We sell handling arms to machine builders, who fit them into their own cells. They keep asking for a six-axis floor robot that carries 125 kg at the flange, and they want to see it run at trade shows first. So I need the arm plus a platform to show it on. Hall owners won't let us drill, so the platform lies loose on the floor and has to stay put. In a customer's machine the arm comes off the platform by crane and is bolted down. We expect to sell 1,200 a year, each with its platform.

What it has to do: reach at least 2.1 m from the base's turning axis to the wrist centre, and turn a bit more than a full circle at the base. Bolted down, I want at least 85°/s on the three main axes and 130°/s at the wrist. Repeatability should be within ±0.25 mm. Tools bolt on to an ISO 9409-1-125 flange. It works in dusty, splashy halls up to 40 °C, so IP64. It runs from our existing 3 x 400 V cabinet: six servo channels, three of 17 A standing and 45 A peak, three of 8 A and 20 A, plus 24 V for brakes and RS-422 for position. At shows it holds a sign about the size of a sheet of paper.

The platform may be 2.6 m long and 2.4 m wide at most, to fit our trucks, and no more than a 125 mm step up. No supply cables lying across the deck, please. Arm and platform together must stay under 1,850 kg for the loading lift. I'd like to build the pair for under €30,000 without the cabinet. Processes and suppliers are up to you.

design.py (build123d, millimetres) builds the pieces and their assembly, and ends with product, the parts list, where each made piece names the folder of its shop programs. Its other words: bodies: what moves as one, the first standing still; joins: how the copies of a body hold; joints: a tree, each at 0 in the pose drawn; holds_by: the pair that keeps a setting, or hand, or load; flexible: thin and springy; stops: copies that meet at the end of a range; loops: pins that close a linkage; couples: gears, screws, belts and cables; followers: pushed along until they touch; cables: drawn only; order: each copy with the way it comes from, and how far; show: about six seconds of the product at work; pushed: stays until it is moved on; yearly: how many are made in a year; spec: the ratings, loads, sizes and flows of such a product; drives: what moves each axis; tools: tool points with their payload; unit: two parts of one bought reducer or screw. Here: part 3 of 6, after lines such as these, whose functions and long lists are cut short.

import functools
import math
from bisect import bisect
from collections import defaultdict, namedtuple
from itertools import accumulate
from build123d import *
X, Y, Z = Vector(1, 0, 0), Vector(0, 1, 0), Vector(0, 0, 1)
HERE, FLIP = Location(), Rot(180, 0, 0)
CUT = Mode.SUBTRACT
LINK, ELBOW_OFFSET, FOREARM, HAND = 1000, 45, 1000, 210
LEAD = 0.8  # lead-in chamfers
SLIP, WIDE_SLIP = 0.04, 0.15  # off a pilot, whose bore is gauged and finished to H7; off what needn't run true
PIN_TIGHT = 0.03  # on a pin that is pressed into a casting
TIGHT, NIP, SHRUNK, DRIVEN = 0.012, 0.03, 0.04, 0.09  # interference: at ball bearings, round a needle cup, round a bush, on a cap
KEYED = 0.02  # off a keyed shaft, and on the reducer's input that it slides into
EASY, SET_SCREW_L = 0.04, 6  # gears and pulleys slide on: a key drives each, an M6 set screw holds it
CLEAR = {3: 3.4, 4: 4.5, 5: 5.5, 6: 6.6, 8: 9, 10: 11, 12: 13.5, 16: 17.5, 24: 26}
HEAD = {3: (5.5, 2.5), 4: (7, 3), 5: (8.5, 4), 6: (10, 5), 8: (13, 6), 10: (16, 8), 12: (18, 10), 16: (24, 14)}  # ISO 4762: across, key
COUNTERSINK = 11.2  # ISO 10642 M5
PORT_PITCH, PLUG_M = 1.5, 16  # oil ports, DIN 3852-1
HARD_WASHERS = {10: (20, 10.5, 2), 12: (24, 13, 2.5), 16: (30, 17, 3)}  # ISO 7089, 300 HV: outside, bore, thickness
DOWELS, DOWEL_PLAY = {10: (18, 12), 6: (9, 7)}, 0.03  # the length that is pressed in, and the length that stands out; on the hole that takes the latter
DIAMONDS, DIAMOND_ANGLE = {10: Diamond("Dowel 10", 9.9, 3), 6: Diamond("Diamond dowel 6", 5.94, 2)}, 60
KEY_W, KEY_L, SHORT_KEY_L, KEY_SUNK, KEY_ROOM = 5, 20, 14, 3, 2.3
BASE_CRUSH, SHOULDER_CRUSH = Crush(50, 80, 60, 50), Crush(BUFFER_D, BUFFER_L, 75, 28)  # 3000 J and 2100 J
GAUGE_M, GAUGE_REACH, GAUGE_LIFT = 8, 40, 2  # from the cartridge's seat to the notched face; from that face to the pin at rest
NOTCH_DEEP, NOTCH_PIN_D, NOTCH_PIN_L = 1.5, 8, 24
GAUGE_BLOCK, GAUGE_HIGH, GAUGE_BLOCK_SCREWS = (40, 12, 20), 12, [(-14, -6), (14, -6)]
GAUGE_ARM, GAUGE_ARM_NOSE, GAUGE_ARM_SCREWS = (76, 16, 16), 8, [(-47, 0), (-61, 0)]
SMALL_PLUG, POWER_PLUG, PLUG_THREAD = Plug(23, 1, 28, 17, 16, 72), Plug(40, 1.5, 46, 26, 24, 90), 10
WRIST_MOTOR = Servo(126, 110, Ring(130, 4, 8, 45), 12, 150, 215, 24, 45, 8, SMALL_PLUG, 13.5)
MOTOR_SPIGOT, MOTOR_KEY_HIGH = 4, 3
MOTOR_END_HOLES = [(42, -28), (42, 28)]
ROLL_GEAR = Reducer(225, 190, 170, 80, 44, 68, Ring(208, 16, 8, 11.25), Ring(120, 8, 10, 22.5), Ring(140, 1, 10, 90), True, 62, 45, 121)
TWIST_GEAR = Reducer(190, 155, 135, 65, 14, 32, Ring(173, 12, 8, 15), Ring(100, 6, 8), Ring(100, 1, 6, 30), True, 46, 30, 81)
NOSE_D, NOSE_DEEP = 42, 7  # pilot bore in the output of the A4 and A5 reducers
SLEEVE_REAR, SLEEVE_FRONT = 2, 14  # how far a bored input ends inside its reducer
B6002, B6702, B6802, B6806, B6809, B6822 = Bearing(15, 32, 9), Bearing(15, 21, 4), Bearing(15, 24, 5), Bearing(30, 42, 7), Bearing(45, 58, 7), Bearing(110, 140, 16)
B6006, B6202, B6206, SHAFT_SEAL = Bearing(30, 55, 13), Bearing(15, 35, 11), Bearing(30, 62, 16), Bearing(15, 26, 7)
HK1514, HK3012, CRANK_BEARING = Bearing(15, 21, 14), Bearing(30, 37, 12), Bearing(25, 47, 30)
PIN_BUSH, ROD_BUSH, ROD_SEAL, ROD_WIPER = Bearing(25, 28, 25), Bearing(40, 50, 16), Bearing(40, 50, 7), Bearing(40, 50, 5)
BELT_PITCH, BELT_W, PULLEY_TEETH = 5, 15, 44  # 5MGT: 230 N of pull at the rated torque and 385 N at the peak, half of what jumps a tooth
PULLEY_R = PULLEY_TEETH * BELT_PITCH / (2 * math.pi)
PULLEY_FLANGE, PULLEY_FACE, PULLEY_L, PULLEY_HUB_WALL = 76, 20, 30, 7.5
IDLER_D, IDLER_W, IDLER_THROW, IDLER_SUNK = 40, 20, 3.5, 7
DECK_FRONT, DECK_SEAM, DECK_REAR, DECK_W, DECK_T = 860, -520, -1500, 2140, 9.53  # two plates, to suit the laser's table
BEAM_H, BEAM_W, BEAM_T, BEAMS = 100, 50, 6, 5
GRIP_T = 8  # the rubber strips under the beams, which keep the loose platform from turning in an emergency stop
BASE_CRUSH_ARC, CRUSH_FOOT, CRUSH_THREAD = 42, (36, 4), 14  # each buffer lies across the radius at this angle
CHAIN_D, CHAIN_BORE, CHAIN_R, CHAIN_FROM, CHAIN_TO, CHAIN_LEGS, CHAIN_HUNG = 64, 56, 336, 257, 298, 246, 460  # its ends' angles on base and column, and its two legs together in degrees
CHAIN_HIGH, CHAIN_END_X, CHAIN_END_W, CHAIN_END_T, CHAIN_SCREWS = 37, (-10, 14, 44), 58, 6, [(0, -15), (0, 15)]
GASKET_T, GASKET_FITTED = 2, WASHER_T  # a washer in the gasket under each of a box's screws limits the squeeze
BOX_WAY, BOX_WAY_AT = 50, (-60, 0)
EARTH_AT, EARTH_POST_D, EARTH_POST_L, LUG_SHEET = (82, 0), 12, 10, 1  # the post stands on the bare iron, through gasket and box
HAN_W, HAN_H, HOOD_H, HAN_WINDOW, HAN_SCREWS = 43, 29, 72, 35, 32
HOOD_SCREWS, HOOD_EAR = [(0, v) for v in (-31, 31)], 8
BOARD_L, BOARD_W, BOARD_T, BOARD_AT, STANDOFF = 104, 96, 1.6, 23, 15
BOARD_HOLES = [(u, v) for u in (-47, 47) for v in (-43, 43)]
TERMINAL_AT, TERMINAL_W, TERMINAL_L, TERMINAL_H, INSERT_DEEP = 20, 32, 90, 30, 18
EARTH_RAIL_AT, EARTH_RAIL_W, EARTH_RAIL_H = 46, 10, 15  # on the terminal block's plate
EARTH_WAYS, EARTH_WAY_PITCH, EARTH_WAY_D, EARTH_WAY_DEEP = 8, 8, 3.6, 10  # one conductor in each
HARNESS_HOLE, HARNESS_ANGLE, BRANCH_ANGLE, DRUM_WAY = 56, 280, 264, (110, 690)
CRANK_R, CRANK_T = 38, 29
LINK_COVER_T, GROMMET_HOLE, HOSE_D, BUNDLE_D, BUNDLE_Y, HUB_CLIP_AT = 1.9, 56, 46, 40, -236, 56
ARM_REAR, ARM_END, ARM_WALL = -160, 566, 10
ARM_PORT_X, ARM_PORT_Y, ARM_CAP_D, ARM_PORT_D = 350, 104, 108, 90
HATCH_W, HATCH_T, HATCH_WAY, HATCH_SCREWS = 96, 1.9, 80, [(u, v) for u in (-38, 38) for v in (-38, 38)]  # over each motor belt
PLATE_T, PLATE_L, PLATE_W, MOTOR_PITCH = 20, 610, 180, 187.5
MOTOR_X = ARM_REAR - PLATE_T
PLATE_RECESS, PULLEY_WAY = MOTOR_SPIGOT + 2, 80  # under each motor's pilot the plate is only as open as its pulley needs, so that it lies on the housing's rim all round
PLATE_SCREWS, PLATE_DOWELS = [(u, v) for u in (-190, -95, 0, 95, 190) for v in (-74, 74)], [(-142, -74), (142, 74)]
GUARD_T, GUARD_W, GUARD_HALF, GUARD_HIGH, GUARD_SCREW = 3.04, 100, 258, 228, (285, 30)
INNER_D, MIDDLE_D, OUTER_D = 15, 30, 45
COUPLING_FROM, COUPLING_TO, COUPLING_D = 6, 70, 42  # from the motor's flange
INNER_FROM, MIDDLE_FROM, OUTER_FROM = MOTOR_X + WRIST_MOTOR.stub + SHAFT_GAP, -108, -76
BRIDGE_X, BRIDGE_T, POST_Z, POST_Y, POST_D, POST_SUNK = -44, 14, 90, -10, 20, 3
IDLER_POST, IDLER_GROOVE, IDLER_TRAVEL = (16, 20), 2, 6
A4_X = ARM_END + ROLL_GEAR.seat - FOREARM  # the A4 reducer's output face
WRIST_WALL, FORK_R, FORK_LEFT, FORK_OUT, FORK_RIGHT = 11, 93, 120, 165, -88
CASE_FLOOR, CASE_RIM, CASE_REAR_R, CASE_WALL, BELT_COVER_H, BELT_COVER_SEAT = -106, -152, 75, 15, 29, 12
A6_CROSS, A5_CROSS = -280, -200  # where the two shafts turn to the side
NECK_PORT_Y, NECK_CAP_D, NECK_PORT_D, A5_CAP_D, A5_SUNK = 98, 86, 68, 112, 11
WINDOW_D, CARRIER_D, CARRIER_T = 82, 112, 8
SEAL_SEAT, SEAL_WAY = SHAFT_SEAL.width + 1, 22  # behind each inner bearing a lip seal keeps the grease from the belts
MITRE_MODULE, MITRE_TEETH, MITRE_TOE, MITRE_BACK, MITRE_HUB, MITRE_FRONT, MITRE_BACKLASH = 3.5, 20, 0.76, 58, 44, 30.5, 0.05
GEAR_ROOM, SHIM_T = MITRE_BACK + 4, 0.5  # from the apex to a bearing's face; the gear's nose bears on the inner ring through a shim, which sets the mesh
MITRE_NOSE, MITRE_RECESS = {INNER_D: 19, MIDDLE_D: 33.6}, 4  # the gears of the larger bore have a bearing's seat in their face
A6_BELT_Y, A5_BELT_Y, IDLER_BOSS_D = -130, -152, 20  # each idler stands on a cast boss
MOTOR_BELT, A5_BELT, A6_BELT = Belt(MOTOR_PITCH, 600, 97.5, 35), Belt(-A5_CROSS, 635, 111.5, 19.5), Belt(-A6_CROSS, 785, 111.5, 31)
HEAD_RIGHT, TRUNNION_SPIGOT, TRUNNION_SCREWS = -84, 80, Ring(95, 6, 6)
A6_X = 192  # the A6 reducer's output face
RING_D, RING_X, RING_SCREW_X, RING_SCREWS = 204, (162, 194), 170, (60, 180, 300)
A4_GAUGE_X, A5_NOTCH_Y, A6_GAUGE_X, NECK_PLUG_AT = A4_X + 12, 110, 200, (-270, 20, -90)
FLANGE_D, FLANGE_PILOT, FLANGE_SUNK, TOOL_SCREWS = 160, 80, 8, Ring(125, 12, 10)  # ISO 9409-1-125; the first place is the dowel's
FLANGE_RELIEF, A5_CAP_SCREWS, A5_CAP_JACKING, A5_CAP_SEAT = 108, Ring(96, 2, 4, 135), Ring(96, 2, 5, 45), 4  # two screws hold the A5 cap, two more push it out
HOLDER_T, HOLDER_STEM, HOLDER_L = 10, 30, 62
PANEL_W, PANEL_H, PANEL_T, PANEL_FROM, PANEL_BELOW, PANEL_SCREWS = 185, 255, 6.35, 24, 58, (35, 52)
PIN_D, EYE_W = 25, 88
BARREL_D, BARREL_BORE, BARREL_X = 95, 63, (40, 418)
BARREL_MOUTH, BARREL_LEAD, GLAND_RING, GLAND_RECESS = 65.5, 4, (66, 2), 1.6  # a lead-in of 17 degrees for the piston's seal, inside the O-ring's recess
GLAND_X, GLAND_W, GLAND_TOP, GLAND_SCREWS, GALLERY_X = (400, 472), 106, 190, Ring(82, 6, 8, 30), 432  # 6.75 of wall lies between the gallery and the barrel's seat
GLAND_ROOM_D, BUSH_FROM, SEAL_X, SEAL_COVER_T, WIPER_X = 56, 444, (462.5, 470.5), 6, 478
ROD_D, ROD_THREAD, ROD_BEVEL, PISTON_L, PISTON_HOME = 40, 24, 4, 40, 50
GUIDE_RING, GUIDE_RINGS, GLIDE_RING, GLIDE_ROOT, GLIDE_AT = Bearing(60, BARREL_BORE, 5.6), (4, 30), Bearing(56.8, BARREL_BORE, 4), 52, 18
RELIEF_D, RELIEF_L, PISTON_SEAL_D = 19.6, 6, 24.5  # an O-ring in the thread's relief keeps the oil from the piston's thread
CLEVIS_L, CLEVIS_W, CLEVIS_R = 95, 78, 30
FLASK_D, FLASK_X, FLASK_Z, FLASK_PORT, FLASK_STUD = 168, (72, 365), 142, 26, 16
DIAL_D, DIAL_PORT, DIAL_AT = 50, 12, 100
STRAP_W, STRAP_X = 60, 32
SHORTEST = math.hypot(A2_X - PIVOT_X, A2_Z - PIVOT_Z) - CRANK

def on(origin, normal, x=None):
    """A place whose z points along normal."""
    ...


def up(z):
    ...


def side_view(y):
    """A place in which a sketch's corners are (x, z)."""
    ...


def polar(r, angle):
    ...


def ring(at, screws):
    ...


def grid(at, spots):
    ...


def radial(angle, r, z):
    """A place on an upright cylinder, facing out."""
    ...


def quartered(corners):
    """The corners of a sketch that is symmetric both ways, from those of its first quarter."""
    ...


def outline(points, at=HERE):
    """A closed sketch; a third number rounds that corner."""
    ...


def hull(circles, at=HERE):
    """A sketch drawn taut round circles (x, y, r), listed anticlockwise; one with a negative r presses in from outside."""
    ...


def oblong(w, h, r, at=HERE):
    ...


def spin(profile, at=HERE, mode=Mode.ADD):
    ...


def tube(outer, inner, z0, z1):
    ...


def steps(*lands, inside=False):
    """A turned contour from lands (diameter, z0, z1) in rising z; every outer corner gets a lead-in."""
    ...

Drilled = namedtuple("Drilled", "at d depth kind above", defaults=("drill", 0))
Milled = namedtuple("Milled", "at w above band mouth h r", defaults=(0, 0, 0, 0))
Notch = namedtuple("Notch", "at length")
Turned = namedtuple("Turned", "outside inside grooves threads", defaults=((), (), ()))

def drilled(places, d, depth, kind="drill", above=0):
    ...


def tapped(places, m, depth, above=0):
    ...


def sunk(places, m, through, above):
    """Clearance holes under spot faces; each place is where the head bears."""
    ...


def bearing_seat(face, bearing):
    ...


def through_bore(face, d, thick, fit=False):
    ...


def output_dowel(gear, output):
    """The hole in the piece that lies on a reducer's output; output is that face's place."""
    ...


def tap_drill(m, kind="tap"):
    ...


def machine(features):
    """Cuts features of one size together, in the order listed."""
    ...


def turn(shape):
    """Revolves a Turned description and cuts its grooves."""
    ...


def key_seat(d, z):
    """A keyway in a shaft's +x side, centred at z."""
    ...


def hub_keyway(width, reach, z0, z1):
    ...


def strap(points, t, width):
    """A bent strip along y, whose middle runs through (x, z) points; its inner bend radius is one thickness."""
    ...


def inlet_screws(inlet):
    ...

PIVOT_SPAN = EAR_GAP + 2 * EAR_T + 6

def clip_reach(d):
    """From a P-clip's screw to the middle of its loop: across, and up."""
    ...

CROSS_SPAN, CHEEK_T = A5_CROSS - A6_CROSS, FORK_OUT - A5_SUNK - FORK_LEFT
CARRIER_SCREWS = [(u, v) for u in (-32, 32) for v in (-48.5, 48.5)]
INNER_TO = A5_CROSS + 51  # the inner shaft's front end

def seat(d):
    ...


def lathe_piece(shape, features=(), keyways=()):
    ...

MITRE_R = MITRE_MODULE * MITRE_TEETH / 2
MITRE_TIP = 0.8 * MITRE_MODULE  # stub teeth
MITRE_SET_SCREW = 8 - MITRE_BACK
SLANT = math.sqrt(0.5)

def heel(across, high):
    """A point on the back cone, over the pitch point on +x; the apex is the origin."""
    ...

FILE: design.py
def mitre_flank():
    """(half width, height) of the gap at the heel, from the top of its round root to beyond the tip."""
    pitch = MITRE_R / SLANT
    base = pitch * math.cos(math.radians(20))
    inv = lambda r: math.sqrt(max((r / base) ** 2 - 1, 0)) - math.acos(min(base / r, 1))
    half = lambda r: (math.pi * MITRE_MODULE / 2 + MITRE_BACKLASH) / (2 * pitch) - inv(pitch) + inv(r)
    return [(r * math.sin(half(r)), r * math.cos(half(r)) - pitch) for r in (base, pitch, pitch + MITRE_TIP + 0.6)]

def mitre_blank(bore):
    tip, back = heel(0, MITRE_TIP), heel(0, -8)
    toe, d, mouth = tip * MITRE_TOE, B6202.outside - TIGHT, MITRE_RECESS - MITRE_FRONT
    recess = [(d, -MITRE_FRONT), (d, mouth - 0.4), (d + 0.8, mouth)] if bore == MIDDLE_D else []
    face = mouth if recess else -MITRE_FRONT
    return Turned([(MITRE_NOSE[bore], SHIM_T - GEAR_ROOM), (MITRE_NOSE[bore], -MITRE_BACK), (MITRE_HUB - 1, -MITRE_BACK), (MITRE_HUB, 0.5 - MITRE_BACK), (MITRE_HUB, back.Z), (2 * back.X, back.Z), (2 * tip.X, tip.Z), (2 * toe.X, toe.Z)],
                  [(bore + EASY + 0.8, SHIM_T - GEAR_ROOM), (bore + EASY, SHIM_T + 0.4 - GEAR_ROOM), (bore + EASY, -MITRE_FRONT), *recess, (2 * (toe.X + face - toe.Z) - 0.6, face), (2 * toe.X - 0.6, toe.Z)])


def make_mitre_gear(bore):  # its curved teeth are drawn straight
    flank = mitre_flank()
    left, right = ([heel(side * u, v) for u, v in flank] for side in (-1, 1))
    with BuildLine() as gap:
        ThreePointArc(*left)
        Line(left[-1], right[-1])
        ThreePointArc(*right[::-1])
        ThreePointArc(right[0], heel(0, flank[0][1] - flank[0][0]), left[0])
    room = Solid.make_loft([gap.wire().transform_geometry(Matrix([[f, 0, 0, 0], [0, f, 0, 0], [0, 0, f, 0]])) for f in (MITRE_TOE - 0.04, 1.04)], ruled=True)
    with BuildPart() as gear:
        turn(mitre_blank(bore))
        with PolarLocations(0, MITRE_TEETH):
            add(room, mode=CUT)
        hub_keyway(KEY_W, bore / 2 + KEY_ROOM, -GEAR_ROOM, -MITRE_FRONT)
        spin(tube(6, 0, 0, MITRE_HUB), radial(90, 0, MITRE_SET_SCREW), CUT)
    return gear.part


def gear_key(d):
    """From the apex to the middle of a mitre gear's key; in a tube the key lies beyond the needle cup."""
    return (MITRE_BACK + MITRE_FRONT) / 2 if d == INNER_D else MITRE_FRONT + HK1514.width + 2 + SHORT_KEY_L / 2


def pulley_key(d):
    """From the belt's middle toward the hub; likewise."""
    return (PULLEY_L - PULLEY_FACE) / 2 if d == INNER_D else PULLEY_L - PULLEY_FACE / 2 - 0.5 - SHORT_KEY_L / 2


# The three long shafts lie along z as along the forearm's x. Their seats are ground from stock one millimetre larger.
A6_PULLEY_X, A4_PULLEY_X = MIDDLE_FROM + PULLEY_FACE / 2, OUTER_FROM + PULLEY_FACE / 2
OUTER_TO, MIDDLE_TO = FOREARM + A4_X - 16, FOREARM + A6_CROSS - MITRE_FRONT - 1
# A5's driving gear bears, through its shim and a spacer, on a ball bearing whose outer ring sits in the face of A6's driving gear; the middle tube ends short of it.
THRUST_X = FOREARM + A6_CROSS - MITRE_FRONT
THRUST_SPACER_L = FOREARM + A5_CROSS - GEAR_ROOM - THRUST_X - B6202.width
Shaft = namedtuple("Shaft", "d ends seats keys wall bore needles fits", defaults=(0, 0, (), (TIGHT, TIGHT)))
OUTER_TUBE = Shaft(OUTER_D, (OUTER_FROM, OUTER_TO), (52, OUTER_TO - FOREARM - A4_X + ROLL_GEAR.length - SLEEVE_REAR), (A4_PULLEY_X + pulley_key(OUTER_D), OUTER_TO - 30), 4.8, HK3012.outside - NIP, ((OUTER_FROM, OUTER_FROM + HK3012.width),), (TIGHT, -KEYED))
MIDDLE_TUBE = Shaft(MIDDLE_D, (MIDDLE_FROM, MIDDLE_TO), (60, MIDDLE_TO - FOREARM - A4_X + NOSE_DEEP), (A6_PULLEY_X + pulley_key(MIDDLE_D), FOREARM + A6_CROSS - gear_key(MIDDLE_D)), 5.5, HK1514.outside - NIP,
                    ((MIDDLE_FROM, MIDDLE_FROM + HK1514.width), (MIDDLE_TO - HK1514.width, MIDDLE_TO)))
INNER_SHAFT = Shaft(INNER_D, (INNER_FROM, FOREARM + INNER_TO - 0.5), (46, 180), (INNER_FROM + 13, FOREARM + A5_CROSS - gear_key(INNER_D)))


def shaft_blank(shaft):
    """The drawn stock with its ends chamfered; half of each chamfer is left by the grinding, as a lead-in."""
    z0, z1 = shaft.ends
    chamfered = lambda d, by: [(d + by, z0), (d, z0 + 1), (d, z1 - 1), (d + by, z1)]
    return Turned(chamfered(shaft.d + 1, -2), chamfered(shaft.d + 1 - 2 * shaft.wall, 2) if shaft.wall else ())


def long_shaft(shaft):
    (z0, z1), d = shaft.ends, shaft.d
    with BuildPart() as piece:
        turn(shaft_blank(shaft))
        for fit, ends in zip(shaft.fits, ((z0, z0 + shaft.seats[0]), (z1 - shaft.seats[1], z1))):
            spin(tube(d + 2, d + fit, *ends), mode=CUT)
        for ends in shaft.needles:
            spin(tube(shaft.bore, 0, *ends), mode=CUT)
        machine([key_seat(d, z) for z in shaft.keys])
    return piece.part


def make_outer_tube():
    return long_shaft(OUTER_TUBE)


def make_middle_tube():
    return long_shaft(MIDDLE_TUBE)


def make_inner_shaft():
    return long_shaft(INNER_SHAFT)


# Hubs on the wrist motors' shafts; z from the motor's flange.
HUB_BORE = (WRIST_MOTOR.shaft, COUPLING_FROM, WRIST_MOTOR.stub + 2)
HUB_KEYWAY = (WRIST_MOTOR.key, WRIST_MOTOR.shaft / 2 + MOTOR_KEY_HIGH + 0.3, COUPLING_FROM, WRIST_MOTOR.stub - 4)
HUB_SET_SCREW = radial(90, COUPLING_D / 2, 28)
HUB_HOLE = tapped([HUB_SET_SCREW], 6, 12)
COUPLING = Turned(steps((COUPLING_D, COUPLING_FROM, COUPLING_TO)), steps(HUB_BORE, (INNER_D + 0.03, HUB_BORE[2], COUPLING_TO), inside=True))
COUPLING_KEYWAYS = [HUB_KEYWAY, (KEY_W, INNER_D / 2 + KEY_ROOM, HUB_BORE[2], COUPLING_TO)]


def pulley_stub(pulley_x, journal):
    """A journal slides into its bearing as the motor goes in, and is set there with retaining compound."""
    start = pulley_x - MOTOR_X - PULLEY_FACE / 2
    end = start + PULLEY_L + journal
    lands = [(COUPLING_D, COUPLING_FROM, 58), (26, 58, start), (seat(INNER_D), start, start + PULLEY_L), (INNER_D - 0.03, start + PULLEY_L + 1.5, end)]
    shape = Turned(steps(*lands[:4 if journal else 3]), steps(HUB_BORE, inside=True)[:2] + [(HUB_BORE[0], HUB_BORE[2]), (0, HUB_BORE[2]), (0, end)])
    return shape, [key_seat(INNER_D, start + PULLEY_L / 2), *HUB_HOLE], [HUB_KEYWAY]


def cross_shaft(end, *keys):
    """z runs along the wrist's y."""
    return Turned(steps((seat(INNER_D), *end))), [key_seat(INNER_D, z) for z in keys]


def pressed_cap(d, spigot, high, deep):
    return Turned([(spigot + DRIVEN - 2 * LEAD, -deep), (spigot + DRIVEN, 1.5 - deep), (spigot + DRIVEN, 0), (d, 0), (d, high - 1.5), (d - 3, high)])


def pivot_pin(grip):
    return Turned(steps((PIN_D - 0.03, -grip - 6, 0), (36, 0, 4)), grooves=[(23.9, -grip - 1.4, -grip - 0.1)])


def rod_contour():
    """Its bevel of 20 degrees leads the rod through the seal."""
    d, thread_end = ROD_D - 0.05, ROD_END + 32
    points = steps((ROD_THREAD, 0, PISTON_L), (d, PISTON_L, ROD_END), (ROD_THREAD, ROD_END, thread_end))
    return [*points[:5], (d, ROD_END - ROD_BEVEL), (ROD_D - 3, ROD_END), *points[7:]]


ROD_END = SHORTEST - CLEVIS_L - PISTON_HOME  # the shoulder under the clevis, from the piston's back
A5_AXLE_TO, HEAD_TUBE_FROM = FORK_LEFT - 36, A6_BELT_Y - PULLEY_FACE / 2
TRUNNION_TOP = CASE_FLOOR - 3
TOOL_FACE = up(HAND)
TOOL_HOLES = ring(TOOL_FACE, TOOL_SCREWS)
HOLDER_SCREWS = [TOOL_HOLES[k] for k in (1, 5, 7, 11)]
HOLDER_FLAT = on((0, PANEL_T / 2, 0), Y, Z)
FOOT_TOP, FOOT_STRAP_SCREWS = 38, [(8, -15), (8, 15)]
FOOT_FLAT, BREATHER = on((FOOT_TOP, 0, 0), X), radial(180, (BARREL_D - WIDE_SLIP) / 2, BARREL_X[0] + 9)
A5_AXLE_FROM, A5_AXLE_KEYS = A5_BELT_Y - PULLEY_L + PULLEY_FACE / 2, (A5_BELT_Y - pulley_key(INNER_D), A5_AXLE_TO - 18)
HEAD_TUBE_KEYS, A6_SHAFT_KEYS = (A6_BELT_Y + pulley_key(MIDDLE_D), -gear_key(MIDDLE_D)), (gear_key(MIDDLE_D), A6_X - 42)
# The A6 shaft slides into its reducer's input; a screw and an end washer draw its shoulder against that.
A6_SHOULDER, A6_SHAFT_TO, END_WASHER_X, END_WASHER_T = A6_X - TWIST_GEAR.length + SLEEVE_REAR, A6_X - 20, A6_X - SLEEVE_FRONT, 4
A6_SHAFT_HOLE = tapped([up(A6_SHAFT_TO)], 8, 23)
SEAL_COVER_TOP, SEAL_COVER_D = GLAND_X[1] + SEAL_COVER_T, GLAND_SCREWS.circle + 17
GLAND_HEADS = ring(up(SEAL_COVER_TOP), GLAND_SCREWS)
RECESS_D, RECESS_X = GLAND_RING[0] + 2 * GLAND_RING[1], BARREL_X[1] - GLAND_RECESS
# Each lathe piece: its shape, what is milled or drilled in it, and its broached keyways (width, reach, z0, z1).
LATHE = {
    "coupling": (COUPLING, HUB_HOLE, COUPLING_KEYWAYS),
    "upper_stub": pulley_stub(A6_PULLEY_X, 0),
    "lower_stub": pulley_stub(A4_PULLEY_X, 2 + B6002.width),
    "bridge_post": (Turned(steps((POST_D - SLIP, 0, BRIDGE_X - ARM_REAR + 2 * POST_SUNK)), steps((CLEAR[10], 0, BRIDGE_X - ARM_REAR + 2 * POST_SUNK), inside=True)),),
    "thrust_spacer": (Turned(steps((MITRE_NOSE[INNER_D], 0, THRUST_SPACER_L)), steps((INNER_D + 0.5, 0, THRUST_SPACER_L), inside=True)),),
    "a6_cross_shaft": cross_shaft((A6_BELT_Y - PULLEY_L + PULLEY_FACE / 2, -MITRE_FRONT), A6_BELT_Y - pulley_key(INNER_D), -gear_key(INNER_D)),
    "a5_cross_shaft": cross_shaft((A5_BELT_Y - PULLEY_FACE / 2, -MITRE_FRONT), A5_BELT_Y + pulley_key(INNER_D), -gear_key(INNER_D)),
    "a5_axle": (Turned(steps((seat(INNER_D), A5_AXLE_FROM, -MITRE_FRONT), (INNER_D - KEYED, -MITRE_FRONT, A5_AXLE_TO))), [key_seat(INNER_D, z) for z in A5_AXLE_KEYS]),  # relieved beyond its bearing, which it passes
    "head_tube": (Turned(steps((seat(MIDDLE_D), HEAD_TUBE_FROM, -MITRE_FRONT)), steps((HK1514.outside - NIP, HEAD_TUBE_FROM, HEAD_TUBE_FROM + HK1514.width), (18, HEAD_TUBE_FROM + HK1514.width, -MITRE_FRONT - B6702.width),
                                                                                      (B6702.outside - TIGHT, -MITRE_FRONT - B6702.width, -MITRE_FRONT), inside=True)), [key_seat(MIDDLE_D, z) for z in HEAD_TUBE_KEYS]),
    "a6_shaft": (Turned(steps((seat(MIDDLE_D), MITRE_FRONT, GEAR_ROOM), (38, GEAR_ROOM, A6_SHOULDER), (MIDDLE_D - KEYED, A6_SHOULDER, A6_SHAFT_TO))), [*(key_seat(MIDDLE_D, z) for z in A6_SHAFT_KEYS), *A6_SHAFT_HOLE]),
    "end_washer": (Turned(steps((MIDDLE_D - WIDE_SLIP, -4, 0), (40, 0, END_WASHER_T)), steps((CLEAR[8], -4, END_WASHER_T), inside=True)),),
    "trunnion": (Turned(steps((B6822.bore + 7, TRUNNION_TOP, CASE_FLOOR), (seat(B6822.bore), CASE_FLOOR, HEAD_RIGHT), (TRUNNION_SPIGOT - SLIP, HEAD_RIGHT, -GEAR_ROOM)),
                        steps((B6206.outside - TIGHT, TRUNNION_TOP, TRUNNION_TOP + B6206.width), (B6006.outside - 5, TRUNNION_TOP + B6206.width, -GEAR_ROOM - B6006.width), (B6006.outside - TIGHT, -GEAR_ROOM - B6006.width, -GEAR_ROOM), inside=True)),
                 sunk(ring(on((0, 0, TRUNNION_TOP + 7), -Z), TRUNNION_SCREWS), 6, HEAD_RIGHT - TRUNNION_TOP - 7, 8)),
    "arm_cap": (pressed_cap(ARM_CAP_D, ARM_PORT_D, 6, 10),),
    "neck_cap": (pressed_cap(NECK_CAP_D, NECK_PORT_D, 6, 10),),
    "a5_cap": (Turned(steps((NOSE_D - SLIP, -CHEEK_T - NOSE_DEEP + 1, 0), (A5_CAP_D, 0, A5_SUNK + 1))),
               [*tapped(ring(up(A5_SUNK + 1), A5_CAP_JACKING), 5, A5_SUNK + 3), *sunk(ring(up(A5_CAP_SEAT), A5_CAP_SCREWS), 4, A5_CAP_SEAT, A5_SUNK + 1 - A5_CAP_SEAT)]),
    "front_ring": (Turned([(RING_D, RING_X[0]), (RING_D, RING_X[1] - 1), (RING_D - 2, RING_X[1])], steps((TWIST_GEAR.flange + WIDE_SLIP, RING_X[0], RING_X[1] - 6), (FLANGE_D + 2, RING_X[1] - 6, RING_X[1]), inside=True)),
                   tapped([radial(angle, RING_D / 2, RING_SCREW_X) for angle in RING_SCREWS], 6, 10)),
    "tool_flange": (Turned(steps((FLANGE_D, A6_X - 3, HAND)), [(TWIST_GEAR.output + 1, A6_X - 3), (TWIST_GEAR.output, A6_X - 2.5), (TWIST_GEAR.output, A6_X), (0, A6_X), (0, HAND - FLANGE_SUNK), (FLANGE_PILOT, HAND - FLANGE_SUNK), (FLANGE_PILOT, HAND - 1.4), (FLANGE_PILOT + 2, HAND - 0.4), (FLANGE_RELIEF, HAND - 0.4), (FLANGE_RELIEF + 0.8, HAND)]),
                    [Drilled(TOOL_HOLES[0], 10, 11, "ream"), *tapped(TOOL_HOLES[1:], 10, 24), *tapped(ring(on((0, 0, A6_X), -Z), TWIST_GEAR.out_screws), 8, 12), *tapped(grid(up(HAND - FLANGE_SUNK), [(0, -30), (0, 30)]), 5, 5),
                     output_dowel(TWIST_GEAR, up(A6_X)), Notch(radial(270, FLANGE_D / 2, A6_GAUGE_X), 28), *tapped([radial(0, FLANGE_D / 2, A6_GAUGE_X)], 5, 6)]),
    "panel_holder": (Turned(steps((FLANGE_PILOT - SLIP, -5, 0), (FLANGE_D - 12, 0, HOLDER_T), (HOLDER_STEM, HOLDER_T, HOLDER_L))),
                     [*drilled([up(HOLDER_T - HAND) * at for at in HOLDER_SCREWS], CLEAR[10], HOLDER_T + 1), Milled(HOLDER_FLAT * Pos(PANEL_FROM + 23, 0), 48, HOLDER_STEM / 2, h=HOLDER_STEM + 22, r=10), *tapped(grid(HOLDER_FLAT, [(u, 0) for u in PANEL_SCREWS]), 6, 20)]),
    "cylinder_foot": (Turned(steps((BARREL_D, -34, BARREL_X[0]), (BARREL_BORE - 0.1, BARREL_X[0], BARREL_X[0] + 6))), [
        *[Milled(on((0, side * EYE_W / 2, -5), Y * side, Z), 88, 5, h=70, r=10) for side in (-1, 1)],
        through_bore(on((0, EYE_W / 2, 0), Y), PIN_BUSH.outside, EYE_W, True), through_bore(on((0, -EYE_W / 2, 0), -Y), PIN_BUSH.outside, 0, True),
        Milled(FOOT_FLAT * Pos(-5, 0), 88, 11, h=84, r=10), *tapped(grid(FOOT_FLAT, FOOT_STRAP_SCREWS), 6, 12)]),
    "barrel": (Turned(steps((BARREL_D - WIDE_SLIP, *BARREL_X)), [(BARREL_BORE + 1, BARREL_X[0]), (BARREL_BORE, BARREL_X[0] + 0.5), (BARREL_BORE, RECESS_X - BARREL_LEAD), (BARREL_MOUTH, RECESS_X), (RECESS_D, RECESS_X), (RECESS_D, BARREL_X[1])]),
               [*tapped(ring(up(BARREL_X[1]), GLAND_SCREWS), 8, 23), *tapped([BREATHER], 5, 20)]),
    "piston_rod": (Turned(rod_contour(), grooves=[(RELIEF_D, z, z + RELIEF_L) for z in (PISTON_L - RELIEF_L, ROD_END)],
                          threads=[(ROD_THREAD, 0, PISTON_L - RELIEF_L), (ROD_THREAD, ROD_END + RELIEF_L, ROD_END + 32)]),),
    "piston": (Turned(steps((BARREL_BORE - 0.4, 0, PISTON_L)), grooves=[*((GUIDE_RING.bore, z - 0.1, z + GUIDE_RING.width + 0.1) for z in GUIDE_RINGS), (GLIDE_ROOT, GLIDE_AT - 0.1, GLIDE_AT + GLIDE_RING.width + 0.1)]),
               [*tapped([up(PISTON_L)], ROD_THREAD, PISTON_L + 7), Milled(up(PISTON_L - RELIEF_L), PISTON_SEAL_D, RELIEF_L, 0, RELIEF_L)]),
    "seal_cover": (Turned(steps((ROD_SEAL.outside - SLIP, SEAL_X[1], GLAND_X[1]), (SEAL_COVER_D, GLAND_X[1], SEAL_COVER_TOP), (ROD_WIPER.outside + 8, SEAL_COVER_TOP, WIPER_X + ROD_WIPER.width)),
                          steps((ROD_D + 1, SEAL_X[1], WIPER_X), (ROD_WIPER.outside, WIPER_X, WIPER_X + ROD_WIPER.width), inside=True)), drilled(GLAND_HEADS, CLEAR[8], SEAL_COVER_T + 1)),
    "notch_pin": (Turned(steps((NOTCH_PIN_D + PIN_TIGHT, -NOTCH_PIN_L, 0))), [Notch(HERE, NOTCH_PIN_D + 8)]),
    "rear_pin": (pivot_pin(PIVOT_SPAN),),
    "front_pin": (pivot_pin(CLEVIS_W),),
}


def make_coupling():
    return lathe_piece(*LATHE["coupling"])


def make_upper_stub():
    return lathe_piece(*LATHE["upper_stub"])


def make_lower_stub():
    return lathe_piece(*LATHE["lower_stub"])


def make_bridge_post():
    return lathe_piece(*LATHE["bridge_post"])


def make_thrust_spacer():
    return lathe_piece(*LATHE["thrust_spacer"])


def make_a6_cross_shaft():
    return lathe_piece(*LATHE["a6_cross_shaft"])


def make_a5_cross_shaft():
    return lathe_piece(*LATHE["a5_cross_shaft"])


def make_a5_axle():
    return lathe_piece(*LATHE["a5_axle"])


def make_head_tube():
    return lathe_piece(*LATHE["head_tube"])


def make_a6_shaft():
    return lathe_piece(*LATHE["a6_shaft"])


def make_end_washer():
    return lathe_piece(*LATHE["end_washer"])


def make_trunnion():
    return lathe_piece(*LATHE["trunnion"])


def make_arm_cap():
    return lathe_piece(*LATHE["arm_cap"])


def make_neck_cap():
    return lathe_piece(*LATHE["neck_cap"])


def make_a5_cap():
    return lathe_piece(*LATHE["a5_cap"])


def make_front_ring():
    return lathe_piece(*LATHE["front_ring"])


def make_tool_flange():
    return lathe_piece(*LATHE["tool_flange"])


def make_panel_holder():
    return lathe_piece(*LATHE["panel_holder"])


def make_cylinder_foot():
    return lathe_piece(*LATHE["cylinder_foot"])


def make_barrel():
    return lathe_piece(*LATHE["barrel"])


def make_piston_rod():
    return lathe_piece(*LATHE["piston_rod"])


def make_piston():
    return lathe_piece(*LATHE["piston"])


def make_seal_cover():
    return lathe_piece(*LATHE["seal_cover"])


def make_notch_pin():
    return lathe_piece(*LATHE["notch_pin"])


def make_rear_pin():
    return lathe_piece(*LATHE["rear_pin"])


def make_front_pin():
    return lathe_piece(*LATHE["front_pin"])


# ================================================================ milled and bent pieces
# The motor plate: x runs up the forearm's z, and z = 0 lies on the housing.
MOTOR_SEATS = [Pos(k * MOTOR_PITCH, 0, PLATE_T) for k in (1, 0, -1)]  # A6, A5, A4
GUARD_SCREWS = [(u * GUARD_SCREW[0], v * GUARD_SCREW[1]) for u in (-1, 1) for v in (-1, 1)]
POST_SCREWS = [(u, POST_Y) for u in (-POST_Z, POST_Z)]
IDLER_SLOTS = [Pos(side * (MOTOR_BELT.along - IDLER_THROW), MOTOR_BELT.aside) for side in (1, -1)]  # A6, A4
PLATE_CUTS = [
    *[cut for at in MOTOR_SEATS for cut in (
        Milled(at * up(-PLATE_RECESS), WRIST_MOTOR.pilot, PLATE_RECESS, 0, PLATE_RECESS),
        through_bore(at * up(-PLATE_RECESS), PULLEY_WAY, PLATE_T - PLATE_RECESS),
        *tapped(ring(at, WRIST_MOTOR.screws), 8, PLATE_T + 3))],
    *drilled(grid(up(PLATE_T), PLATE_SCREWS), CLEAR[8], PLATE_T + 1),
    *drilled(grid(up(PLATE_T), PLATE_DOWELS), 6 + DOWEL_PLAY, PLATE_T + 1, "ream"),
    *drilled(grid(up(PLATE_T), POST_SCREWS), CLEAR[10], PLATE_T + 1),
    *tapped(grid(up(PLATE_T), GUARD_SCREWS), 8, PLATE_T + 3),
    *drilled([at * Rot(180, 0, 0) for at in grid(HERE, POST_SCREWS)], POST_D, POST_SUNK, "flat"),
    *[Milled(at * up(-1) * Rot(0, 0, 90), 7.5 + IDLER_TRAVEL, PLATE_T + 1, h=7.5, r=3.75) for at in IDLER_SLOTS],
    *[Milled(at * up(IDLER_GROOVE) * Rot(180, 0, 90), IDLER_POST[1] + IDLER_TRAVEL + 8, IDLER_GROOVE, h=IDLER_POST[0] + 0.3, r=4) for at in IDLER_SLOTS],
]
PLATE_OUTLINE = quartered([(PLATE_L / 2, 56, 20), (225, PLATE_W / 2, 20)])


def make_motor_plate():
    with BuildPart() as plate:
        extrude(outline(PLATE_OUTLINE), PLATE_T, dir=Z)
        machine(PLATE_CUTS)
    return plate.part


def idler_post_length(pulley_x):
    return pulley_x - IDLER_W / 2 - ARM_REAR + IDLER_GROOVE


def idler_post_holes(length):
    return tapped([on((0, 0, 0), -Z), up(length)], 6, 15)


def idler_post(length):
    with BuildPart() as post:
        with BuildSketch():
            Rectangle(*IDLER_POST)
        extrude(amount=length)
        machine(idler_post_holes(length))
    return post.part


def make_upper_idler_post():
    return idler_post(idler_post_length(A6_PULLEY_X))


def make_lower_idler_post():
    return idler_post(idler_post_length(A4_PULLEY_X))


BRIDGE_OUTLINE = [(POST_Z + 17, 17, 12), (28, 38, 30), (-28, 38, 30), (-MOTOR_PITCH - 24, 22, 18), (-MOTOR_PITCH - 24, -22, 18), (-28, -38, 30), (28, -38, 30), (POST_Z + 17, POST_Y - 17, 12)]
BRIDGE_FACE = up(BRIDGE_T)
BRIDGE_CUTS = [bearing_seat(BRIDGE_FACE, B6809), through_bore(up(BRIDGE_T - B6809.width), B6809.outside - 4, BRIDGE_T - B6809.width),
               bearing_seat(BRIDGE_FACE * Pos(-MOTOR_PITCH, 0), B6002), through_bore(Pos(-MOTOR_PITCH, 0, BRIDGE_T - B6002.width), B6002.outside - 4, BRIDGE_T - B6002.width),
               *drilled(grid(BRIDGE_FACE, POST_SCREWS), POST_D, POST_SUNK, "flat"), *tapped(grid(up(BRIDGE_T - POST_SUNK), POST_SCREWS), 10, BRIDGE_T + 1)]


def make_bearing_bridge():
    with BuildPart() as bridge:
        extrude(outline(BRIDGE_OUTLINE), BRIDGE_T, dir=Z)
        machine(BRIDGE_CUTS)
    return bridge.part


CARRIER_DEEP = -GEAR_ROOM - CASE_FLOOR
CARRIER_BORES = [(side * CROSS_SPAN / 2, 0) for side in (-1, 1)]
CARRIER_NOSES = grid(on((0, 0, -CARRIER_DEEP), -Z), CARRIER_BORES)
CARRIER_CUTS = [*[bearing_seat(at, B6202) for at in grid(up(CARRIER_T), CARRIER_BORES)], *[bearing_seat(at, B6002) for at in CARRIER_NOSES],
                *[Milled(at * up(-B6002.width - SEAL_SEAT), SHAFT_SEAL.outside, SEAL_SEAT, 0, SEAL_SEAT) for at in CARRIER_NOSES],
                *drilled(grid(up(CARRIER_T - B6202.width), CARRIER_BORES), SEAL_WAY, CARRIER_DEEP + CARRIER_T - B6202.width - B6002.width - SEAL_SEAT + 1, "flat"),
                *drilled(grid(up(CARRIER_T - B6202.width), CARRIER_BORES), B6202.outside - 5, 2, "flat"),
                *drilled(grid(up(CARRIER_T), CARRIER_SCREWS), CLEAR[6], CARRIER_T + 1)]
SEAL_Y = -GEAR_ROOM - B6002.width - SEAL_SEAT
CARRIER_STEPS = ((CARRIER_D, CARRIER_T), (WINDOW_D - SLIP, -18), (B6002.outside + 20, -CARRIER_DEEP))  # flange, spigot, nose


def make_cross_carrier():
    with BuildPart() as carrier:
        for d, high in CARRIER_STEPS:
            extrude(oblong(CROSS_SPAN + d, d, d / 2), high)
        machine(CARRIER_CUTS)
    return carrier.part


# The gland block: z along the rod, x up toward the accumulator.
GLAND_BACK, GLAND_FRONT = on((0, 0, GLAND_X[0]), -Z), up(GLAND_X[1])
GLAND_OUTLINE = [(-GLAND_W / 2, -GLAND_W / 2, 30), (60, -GLAND_W / 2, 20), (GLAND_TOP, -34, 8), (GLAND_TOP, 34, 8), (60, GLAND_W / 2, 20), (-GLAND_W / 2, GLAND_W / 2, 30)]
GLAND_STRAP_SCREWS = [(GLAND_TOP - 16, v) for v in (-18, 18)]
GALLERY, DIAL = on((GLAND_TOP, 0, GALLERY_X), X), on((DIAL_AT, GLAND_W / 2 - 9, GALLERY_X), Y)
BUSH_TO = BUSH_FROM + ROD_BUSH.width
GLAND_CUTS = [
    Milled(on((0, 0, BARREL_X[1]), -Z), BARREL_D, BARREL_X[1] - GLAND_X[0], 0, BARREL_X[1] - GLAND_X[0]),
    Milled(on((0, 0, BUSH_FROM), -Z), GLAND_ROOM_D, BUSH_FROM - BARREL_X[1]),
    Milled(on((0, 0, BUSH_TO), -Z), ROD_BUSH.outside, ROD_BUSH.width, 0, ROD_BUSH.width),
    Milled(up(SEAL_X[0]), ROD_SEAL.outside, GLAND_X[1] - SEAL_X[0], 0, GLAND_X[1] - SEAL_X[0]),
    through_bore(up(SEAL_X[0]), ROD_D + 1, SEAL_X[0] - BUSH_TO + 2),
    *drilled(ring(GLAND_FRONT, GLAND_SCREWS), CLEAR[8], GLAND_X[1] - BARREL_X[1] + 1),
    Drilled(GLAND_BACK * Pos(FLASK_Z, 0), FLASK_PORT, 17, "port"), Drilled(GLAND_BACK * Pos(FLASK_Z, 0), 12, GALLERY_X - GLAND_X[0]),
    Drilled(GALLERY, tap_drill(PLUG_M, "port"), GLAND_TOP - GLAND_ROOM_D / 2 + 4), Drilled(GALLERY, PLUG_M, 16, "port"),
    *tapped(grid(GLAND_FRONT, GLAND_STRAP_SCREWS), 6, 11),
]
DIAL_HOLES = [Drilled(DIAL, 20, 0, "flat", 6), Drilled(DIAL, DIAL_PORT, 15, "port"), Drilled(DIAL, 5, DIAL.position.Y)]


def make_gland_block():
    with BuildPart() as block:
        extrude(outline(GLAND_OUTLINE, up(GLAND_X[0])), GLAND_X[1] - GLAND_X[0], dir=Z)
        machine(GLAND_CUTS + DIAL_HOLES)
    return block.part


# What carries a gauge cartridge: a block with its seat on y = 0, and for A6 an arm with its seat on top.
BLOCK_SEAT, ARM_SEAT = on((0, 0, GAUGE_HIGH), Y), up(GAUGE_ARM[2])
BLOCK_HEADS, ARM_HEADS = grid(up(GAUGE_BLOCK[2]), GAUGE_BLOCK_SCREWS), grid(ARM_SEAT, GAUGE_ARM_SCREWS)
BLOCK_HOLES = drilled(BLOCK_HEADS, CLEAR[5], GAUGE_BLOCK[2] + 1) + tapped([BLOCK_SEAT], GAUGE_M, GAUGE_BLOCK[1] + 3)
ARM_HOLES = drilled(ARM_HEADS, CLEAR[5], GAUGE_ARM[2] + 1) + tapped([ARM_SEAT], GAUGE_M, GAUGE_ARM[2] + 3)


def make_gauge_block():
    with BuildPart() as block:
        Box(*GAUGE_BLOCK, align=(Align.CENTER, Align.MAX, Align.MIN))
        machine(BLOCK_HOLES)
    return block.part


def make_gauge_arm():
    with BuildPart() as arm:
        with Locations((GAUGE_ARM_NOSE, 0, 0)):
            Box(*GAUGE_ARM, align=(Align.MAX, Align.CENTER, Align.MIN))
        machine(ARM_HOLES)
    return arm.part


def make_hatch_cover():
    with BuildPart() as cover:
        with BuildSketch():
            RectangleRounded(HATCH_W, HATCH_W, 12)
            with Locations(*HATCH_SCREWS):
                Circle(CLEAR[5] / 2, mode=CUT)
        extrude(amount=HATCH_T)
    return cover.part


# Bent strips: the middle line, the width, and holes (place, diameter).
HALF = GUARD_T / 2
STRAP_TOP = FLASK_Z + FLASK_D / 2 + 8

STRIPS = {
    "motor_guard": ([(-PLATE_L / 2 + 2, HALF), (-GUARD_HALF, HALF), (-GUARD_HALF, GUARD_HIGH), (GUARD_HALF, GUARD_HIGH), (GUARD_HALF, HALF), (PLATE_L / 2 - 2, HALF)], GUARD_W,
                    [(at, CLEAR[8]) for at in grid(up(GUARD_T), GUARD_SCREWS)]),
    "accumulator_guard": ([(-6, FOOT_TOP + HALF), (STRAP_X, FOOT_TOP + HALF), (STRAP_X, STRAP_TOP - 55), (STRAP_X + 55, STRAP_TOP), (FLASK_X[1] + 5, STRAP_TOP), (GLAND_X[1] + HALF, GLAND_TOP + 26), (GLAND_X[1] + HALF, GLAND_TOP - 30)], STRAP_W,
                          [(Pos(u, v, FOOT_TOP + GUARD_T), CLEAR[6]) for u, v in FOOT_STRAP_SCREWS] + [(on((GLAND_X[1] + GUARD_T, v, u), X), CLEAR[6]) for u, v in GLAND_STRAP_SCREWS]
                          + [(on((STRAP_X - HALF, 0, FLASK_Z), -X), CLEAR[8])]),
    "plug_guard": ([(-56, HALF), (152, HALF), (152, -165)], 124,
                   [(Pos(u, v, GUARD_T), CLEAR[6]) for u, v in MOTOR_END_HOLES] + [(up(GUARD_T), 34), (Pos(108, 0, GUARD_T), 50), (on((152 + HALF, 0, -90), X), 56)]),
}


def bent_strip(points, width, holes):
    with BuildPart() as strip:
        strap(points, GUARD_T, width)
        machine([Drilled(at, d, GUARD_T + 0.5, "flat", 0.5) for at, d in holes])
    return strip.part


def make_motor_guard():
    return bent_strip(*STRIPS["motor_guard"])


def make_accumulator_guard():
    return bent_strip(*STRIPS["accumulator_guard"])


def make_plug_guard():
    return bent_strip(*STRIPS["plug_guard"])


def make_panel():
    with BuildPart() as panel:
        extrude(oblong(PANEL_W, PANEL_H, 2, Pos(PANEL_FROM + PANEL_W / 2, PANEL_H / 2 - PANEL_BELOW)), PANEL_T)
        with Locations(*[(u, 0) for u in PANEL_SCREWS]):
            Hole(CLEAR[6] / 2)
    return panel.part


# ================================================================ bought parts
def revolved(profile):
    with BuildPart() as part:
        spin(profile)
    return part.part


def hexagon(flats, z0, z1, mode=Mode.ADD):
    extrude(outline([polar(flats / math.sqrt(3), 60 * k) for k in range(6)], up(z0)), z1 - z0, dir=Z, mode=mode)


def make_screw(m, length):
    d, key = HEAD[m]
    with BuildPart() as screw:
        spin([(0, -length), (m - 0.8, -length), (m, 0.4 - length), (m, 0), (d, 0), (d, 0.9 * m), (d - 0.2 * m, m), (0, m)])
        hexagon(key, m / 2, m, CUT)
    return screw.part


def make_countersunk_screw():
    with BuildPart() as screw:
        spin([(0, -16), (4.2, -16), (5, -15.6), (5, (5 - COUNTERSINK) / 2), (COUNTERSINK, 0), (0, 0)])
        hexagon(3, -1.9, 0, CUT)
    return screw.part


def make_foot_bolt():
    with BuildPart() as bolt:
        spin(tube(24, 0, -70, 0))
        hexagon(36, 0, 15)
    return bolt.part


def make_rubber_strip():
    with BuildPart() as strip:
        Box(DECK_FRONT - DECK_REAR, BEAM_W, GRIP_T, align=(Align.CENTER, Align.CENTER, Align.MAX))
    return strip.part


def make_set_screw():
    with BuildPart() as screw:
        spin(tube(6, 0, -SET_SCREW_L, 0))
        hexagon(3, -2.3, 0, CUT)
    return screw.part


def make_dowel(d):
    inside, out = DOWELS[d]
    return revolved([(0, -out), *steps((d + TIGHT, -out, inside)), (0, inside)])


def make_diamond_dowel(d):  # its lands face along y
    (inside, out), (_, head, land), slope = DOWELS[d], DIAMONDS[d], math.tan(math.radians(DIAMOND_ANGLE / 2))
    apex = math.sqrt(head ** 2 - land ** 2) / 2 + land / 2 / slope
    with BuildPart() as pin:
        spin([(0, -out), *steps((head, -out, 0)), (0, 0)])
        extrude(outline([(apex * slope, 0), (0, apex), (-apex * slope, 0), (0, -apex)]), out, dir=-Z, mode=Mode.INTERSECT)
        spin([(0, 0), *steps((d + TIGHT, 0, inside)), (0, inside)])
    return pin.part


def make_hard_washer(m):
    outside, bore, t = HARD_WASHERS[m]
    return revolved(tube(outside, bore, 0, t))


def make_key(length):
    with BuildPart() as key:
        extrude(oblong(length, KEY_W, KEY_W / 2), KEY_W)
    return key.part


def make_circlip():
    with BuildPart() as clip:
        spin(tube(31, 23.9, 0, 1.2))
        with Locations((15, 0, 0)):
            Box(10, 2, 4, mode=CUT)
    return clip.part


def make_o_ring(bore, cord):
    with BuildPart() as seal:
        Torus((bore + cord) / 2, cord / 2)
    return seal.part


def make_bearing_ring(bearing, outer):
    split_at = bearing.bore + 0.32 * (bearing.outside - bearing.bore)
    return revolved(tube(bearing.outside, split_at + 0.1, 0, bearing.width) if outer else tube(split_at, bearing.bore, 0, bearing.width))


def make_crank_ring(outer):
    """The inner ring is the wider, so that the clevis bears on it alone."""
    bearing = CRANK_BEARING._replace(width=CRANK_T) if outer else CRANK_BEARING
    split_at = bearing.bore + 0.45 * (bearing.outside - bearing.bore)
    return revolved(tube(*((bearing.outside, split_at + 0.1) if outer else (split_at, bearing.bore)), -bearing.width / 2, bearing.width / 2))


def make_bush(bush, play=0.05, oversize=0):
    return revolved(tube(bush.outside + oversize, bush.bore + play, 0, bush.width))


def make_shaft_seal():
    """As it is before it is fitted; the lip is toward +z."""
    bore, outside, width = SHAFT_SEAL
    return revolved([(bore + 2, 0), (outside + DRIVEN, 0), (outside + DRIVEN, width), (outside - 3, width), (outside - 3, 2), (bore + 4, 2), (bore + 4, width - 1), (bore + 1, width - 1), (bore - 0.8, width - 2.2), (bore + 2, 2)])


def make_standoff():
    with BuildPart() as standoff:
        hexagon(5.5, 0, STANDOFF)
        spin(tube(3, 0, -6, 0))
        spin(tube(3, 0, STANDOFF - 7, STANDOFF), mode=CUT)
    return standoff.part


def make_oil_plug():
    with BuildPart() as plug:
        spin([(0, -12), (PLUG_M, -12), (PLUG_M, 0), (21, 0), (21, 3), (0, 3)])
        hexagon(8, -4, 3, CUT)
    return plug.part


def make_filling_valve():
    with BuildPart() as valve:
        spin([(0, -12), (PLUG_M, -12), (PLUG_M, 0), (19, 0), (19, 24, 2), (0, 24)])
        hexagon(22, 0, 8)
    return valve.part


def make_pressure_gauge():
    with BuildPart() as gauge:
        spin([(0, -12), (DIAL_PORT, -12), (DIAL_PORT, 0), (14, 0), (14, 12), (DIAL_D, 12, 3), (DIAL_D, 36, 1), (DIAL_D - 5, 36), (DIAL_D - 5, 35), (0, 35)])
        hexagon(17, 0, 9)
    return gauge.part


def make_breather():
    with BuildPart() as breather:
        spin([(0, -5), (5, -5), (5, 0), (7, 0), (7, 7, 1), (0, 7)])
        hexagon(8, 0, 4)
    return breather.part


def make_gauge_cartridge():
    """Its spring holds the pin clear of the notched face."""
    tip = GAUGE_LIFT - GAUGE_REACH
    with BuildPart() as gauge:
        spin([(0, tip), (3, tip + 2), (3, -7), (GAUGE_M, -7), (GAUGE_M, 0), (12, 0), (12, 18, 2), (0, 18)])
        hexagon(13, 0, 7)
    return gauge.part


def make_buffer(d, length, m, stud):
    return revolved([(0, -stud), (m, -stud), (m, 0), (d, 0), (d, length, d / 14), (0, length)])


def make_base_buffer():  # its foot keeps it clear of the slot's round corners
    (foot, high), (d, length, *_) = CRUSH_FOOT, BASE_CRUSH
    return revolved([(0, CRUSH_THREAD), (8, CRUSH_THREAD), (8, 0), (foot, 0), (foot, high), (d, high), (d, length, 3), (0, length)])


def make_grommet():
    rim = GROMMET_HOLE + 8
    return revolved([(HOSE_D, -3), (rim, -3, 1), (rim, 0), (GROMMET_HOLE, 0), (GROMMET_HOLE, LINK_COVER_T), (rim, LINK_COVER_T), (rim, LINK_COVER_T + 3, 1), (HOSE_D, LINK_COVER_T + 3)])


def make_cable_sleeve():
    return revolved([(*p, 1.5) for p in tube(HARNESS_HOLE + 0.6, HOSE_D, -3, 33)])


def make_cable_seal(cables, spread, length):
    with BuildPart() as seal:
        spin([(0, 0), (BOX_WAY + 8, 0), (BOX_WAY + 8, 4), (BOX_WAY + 3.5, 4), (BOX_WAY + 3.5, length), (0, length)])  # as it is before it is squeezed in
        for k, d in enumerate(cables):
            with Locations(polar(spread, 360 * k / len(cables))):
                Hole(d / 2)
    return seal.part


def make_chain_end():
    start, mouth, end = CHAIN_END_X
    with BuildPart() as bracket:
        extrude(outline([(start, -CHAIN_END_W / 2 + 4), (end, -CHAIN_END_W / 2 + 4), (end, CHAIN_END_W / 2 - 4), (start, CHAIN_END_W / 2 - 4)]), CHAIN_END_T, dir=Z)
        spin(tube(CHAIN_D, CHAIN_BORE + 2, mouth, end), on((0, 0, CHAIN_HIGH), X))
        with Locations(*CHAIN_SCREWS):
            Hole(CLEAR[6] / 2)
    return bracket.part


LUG_END = Vector(18.4, 0, 2.8)


def make_earth_lug():
    with BuildPart() as lug:
        extrude(hull([(0, 0, 6), (11, 0, 2.4)]), LUG_SHEET, dir=Z)
        spin(tube(2 * LUG_END.Z, 3.6, -6.2, 0), on(LUG_END, X))
        Hole(3.2)
    return lug.part


def make_cable_clip(d):
    across, high = clip_reach(d)
    with BuildPart() as clip:
        extrude(outline([(-10, -10), (10, -10), (10, across), (-10, across)]), 2, dir=Z)
        spin(tube(2 * high - 1, d, -10, 10), on((0, across, high), X))
        Hole(CLEAR[8] / 2)
    return clip.part


def make_accumulator():
    z0, z1 = FLASK_X
    with BuildPart() as flask:
        spin([(0, z0), (96, z0, 20), (FLASK_D, z0 + 42, 45), (FLASK_D, z1 - 50, 55), (80, z1, 20), (44, z1 + 8, 10), (44, GLAND_X[0]), (FLASK_PORT, GLAND_X[0]), (FLASK_PORT, GLAND_X[0] + 14), (9, GLAND_X[0] + 14),
              (9, z1), (74, z1 - 7, 15), (FLASK_D - 12, z1 - 53, 49), (FLASK_D - 12, z0 + 45, 39), (92, z0 + 6, 14), (0, z0 + 6)])
        with Locations(up((z0 + z1) / 2)):  # the girth weld
            Torus(FLASK_D / 2 - 2, 3)
        hexagon(46, GLAND_X[0] - 22, GLAND_X[0] - 2)
        spin(tube(9, 0, z1, GLAND_X[0]), mode=CUT)
        spin([(8, STRAP_X + HALF), (30, STRAP_X + HALF), (30, z0), (0, z0), (0, STRAP_X + HALF + FLASK_STUD), (8, STRAP_X + HALF + FLASK_STUD)])  # the boss by which the guard carries this end
    return flask.part


def make_clevis():
    with BuildPart() as clevis:
        extrude(hull([(0, 0, CLEVIS_R), (12 - CLEVIS_L, 12, 12), (12 - CLEVIS_L, -12, 12)], side_view(0)), CLEVIS_W / 2, both=True)
        with Locations((-6, 0, 0)):
            Box(104, CRANK_BEARING.width + 0.2, 80, mode=CUT)
        spin(tube(PIN_D, 0, -CLEVIS_W, CLEVIS_W), side_view(0), CUT)
        spin(tube(ROD_THREAD, 0, -CLEVIS_L, -50), on((0, 0, 0), X), CUT)
    return clevis.part


PULLEY_SET_SCREW = PULLEY_L / 2


def pulley_hub(bore):
    return bore + 2 * PULLEY_HUB_WALL


def make_pulley(bore, flanged=True):
    """The belt's middle is z = 0, the hub is toward +z."""
    tip, half = PULLEY_R - 0.57, PULLEY_FACE / 2
    with BuildPart() as pulley:
        extrude(outline([polar(r, 360 / PULLEY_TEETH * (k + f)) for k in range(PULLEY_TEETH) for r, f in ((tip - 2.2, 0.24), (tip, 0.36), (tip, 0.64), (tip - 2.2, 0.76))]), half - 1.5 if flanged else half, both=True)
        if flanged:
            spin(tube(PULLEY_FLANGE, 0, -half, 1.5 - half))
            spin(tube(PULLEY_FLANGE, 0, half - 1.5, half))
        spin(tube(pulley_hub(bore), 0, half, PULLEY_L - half))
        Hole((bore + EASY) / 2)
        hub_keyway(KEY_W, bore / 2 + KEY_ROOM, -half, PULLEY_L)
        spin(tube(6, 0, 0, PULLEY_R), radial(90, 0, PULLEY_SET_SCREW), CUT)
    return pulley.part


def make_belt(size):
    with BuildPart() as belt:  # the teeth are left off
        for out, mode in ((1.6, Mode.ADD), (-0.55, CUT)):
            extrude(hull([(0, 0, PULLEY_R + out), (size.span, 0, PULLEY_R + out), (size.along, size.aside, out - 1.62 - IDLER_D / 2)]), BELT_W / 2, both=True, mode=mode)
    return belt.part


def make_belt_idler():
    with BuildPart() as idler:  # the roller, its bearings and the eccentric hub are drawn as one
        spin([(0, 0), (22, 0), (22, 1), (IDLER_D, 1), (IDLER_D, IDLER_W - 1), (22, IDLER_W - 1), (22, IDLER_W), (0, IDLER_W)], Pos(IDLER_THROW, 0))
        machine(sunk([up(IDLER_W - IDLER_SUNK)], 6, IDLER_W, IDLER_SUNK))
        extrude(outline([polar(2.3, 60 * k) for k in range(6)], Pos(IDLER_THROW + 6, 0, IDLER_W)), 5, dir=-Z, mode=CUT)  # for the key that sets it
    return idler.part


GEAR_SPACER_L = A6_CROSS - GEAR_ROOM - A4_X


def make_gear_spacer():
    return revolved(tube(MITRE_NOSE[MIDDLE_D], MIDDLE_D + 0.1, 0, GEAR_SPACER_L))


def make_gear_shim(bore):
    return revolved(tube(MITRE_NOSE[bore], bore + 0.1, 0, SHIM_T))


def make_socket_gasket(inlet):
    with BuildPart() as gasket:
        with BuildSketch():
            RectangleRounded(inlet.length, HAN_W, 4)
            RectangleRounded(inlet.window, HAN_WINDOW, 3, mode=CUT)
            with Locations(*inlet_screws(inlet)):
                Circle(CLEAR[4] / 2, mode=CUT)
        extrude(amount=GASKET_T)
    return gasket.part


def make_panel_socket(inlet):
    with BuildPart() as socket:
        extrude(oblong(inlet.length, HAN_W, 4), 5)
        extrude(oblong(inlet.hood, HAN_W, 7), HAN_H)
        extrude(oblong(inlet.window - 8, HAN_WINDOW - 4, 2, up(-INSERT_DEEP)), INSERT_DEEP + HAN_H + 10)
        extrude(hull([(*at, 7) for at in HOOD_SCREWS], up(HAN_H)), 15, dir=-Z)
        with Locations(*inlet_screws(inlet)):
            Hole(CLEAR[4] / 2)
        machine(drilled(grid(up(HAN_H), HOOD_SCREWS), 6, 12, "flat"))
    return socket.part


def hood_exit(inlet):
    return on((-inlet.hood / 2 - 26, 0, HAN_H + HOOD_H - 28), -X)


def make_cable_hood(inlet):
    with BuildPart() as hood:
        extrude(oblong(inlet.hood, HAN_W, 7, up(HAN_H)), HOOD_H)
        fillet(hood.faces().sort_by(Axis.Z)[-1].edges(), 6)
        extrude(hull([(*at, 7) for at in HOOD_SCREWS], up(HAN_H)), HOOD_EAR, dir=Z)
        extrude(oblong(inlet.window - 7.6, HAN_WINDOW - 3.6, 2, up(HAN_H)), 11, mode=CUT)
        machine(drilled(grid(up(HAN_H + HOOD_EAR), HOOD_SCREWS), CLEAR[6], HOOD_EAR, "flat"))
        spin([(0, -30), (inlet.gland, -30), (inlet.gland, -12), (inlet.gland - 6, -10), (inlet.gland - 6, 0, 3), (0, 0)], hood_exit(inlet))
    return hood.part


EARTH_MOUTHS = [(EARTH_RAIL_AT, EARTH_WAY_PITCH * (k - (EARTH_WAYS - 1) / 2), EARTH_RAIL_H) for k in range(EARTH_WAYS)]


def make_terminal_block():
    with BuildPart() as block:
        extrude(oblong(BOARD_L, BOARD_W, 4), 3)
        for u in (-TERMINAL_AT, TERMINAL_AT):
            extrude(oblong(TERMINAL_W, TERMINAL_L, 2, Pos(u, 0)), TERMINAL_H)
        extrude(oblong(EARTH_RAIL_W, EARTH_WAYS * EARTH_WAY_PITCH, 1, Pos(EARTH_RAIL_AT, 0)), EARTH_RAIL_H)
        with Locations(*EARTH_MOUTHS):
            Hole(EARTH_WAY_D / 2, EARTH_WAY_DEEP)
        with Locations(*BOARD_HOLES):
            Hole(CLEAR[3] / 2)
    return block.part


# ---------------------------------------------------------------- servo motors: the flange is z = 0, the shaft points to +z
def notched(size, notch, at):
    """A square whose corners are cut away for the screws."""
    return outline(quartered([(size / 2, notch - 8), (notch + 3, notch), (notch, notch + 3), (notch - 8, size / 2)]), at)


def motor_sockets(motor):
    """Power and signal, each with its size; z points along the plug."""
    return [(plug, on((motor.size / 2 + plug.out, 0, z), Y)) for plug, z in ((motor.plug, 22 - motor.barrel), (SMALL_PLUG, -30 - motor.barrel))]
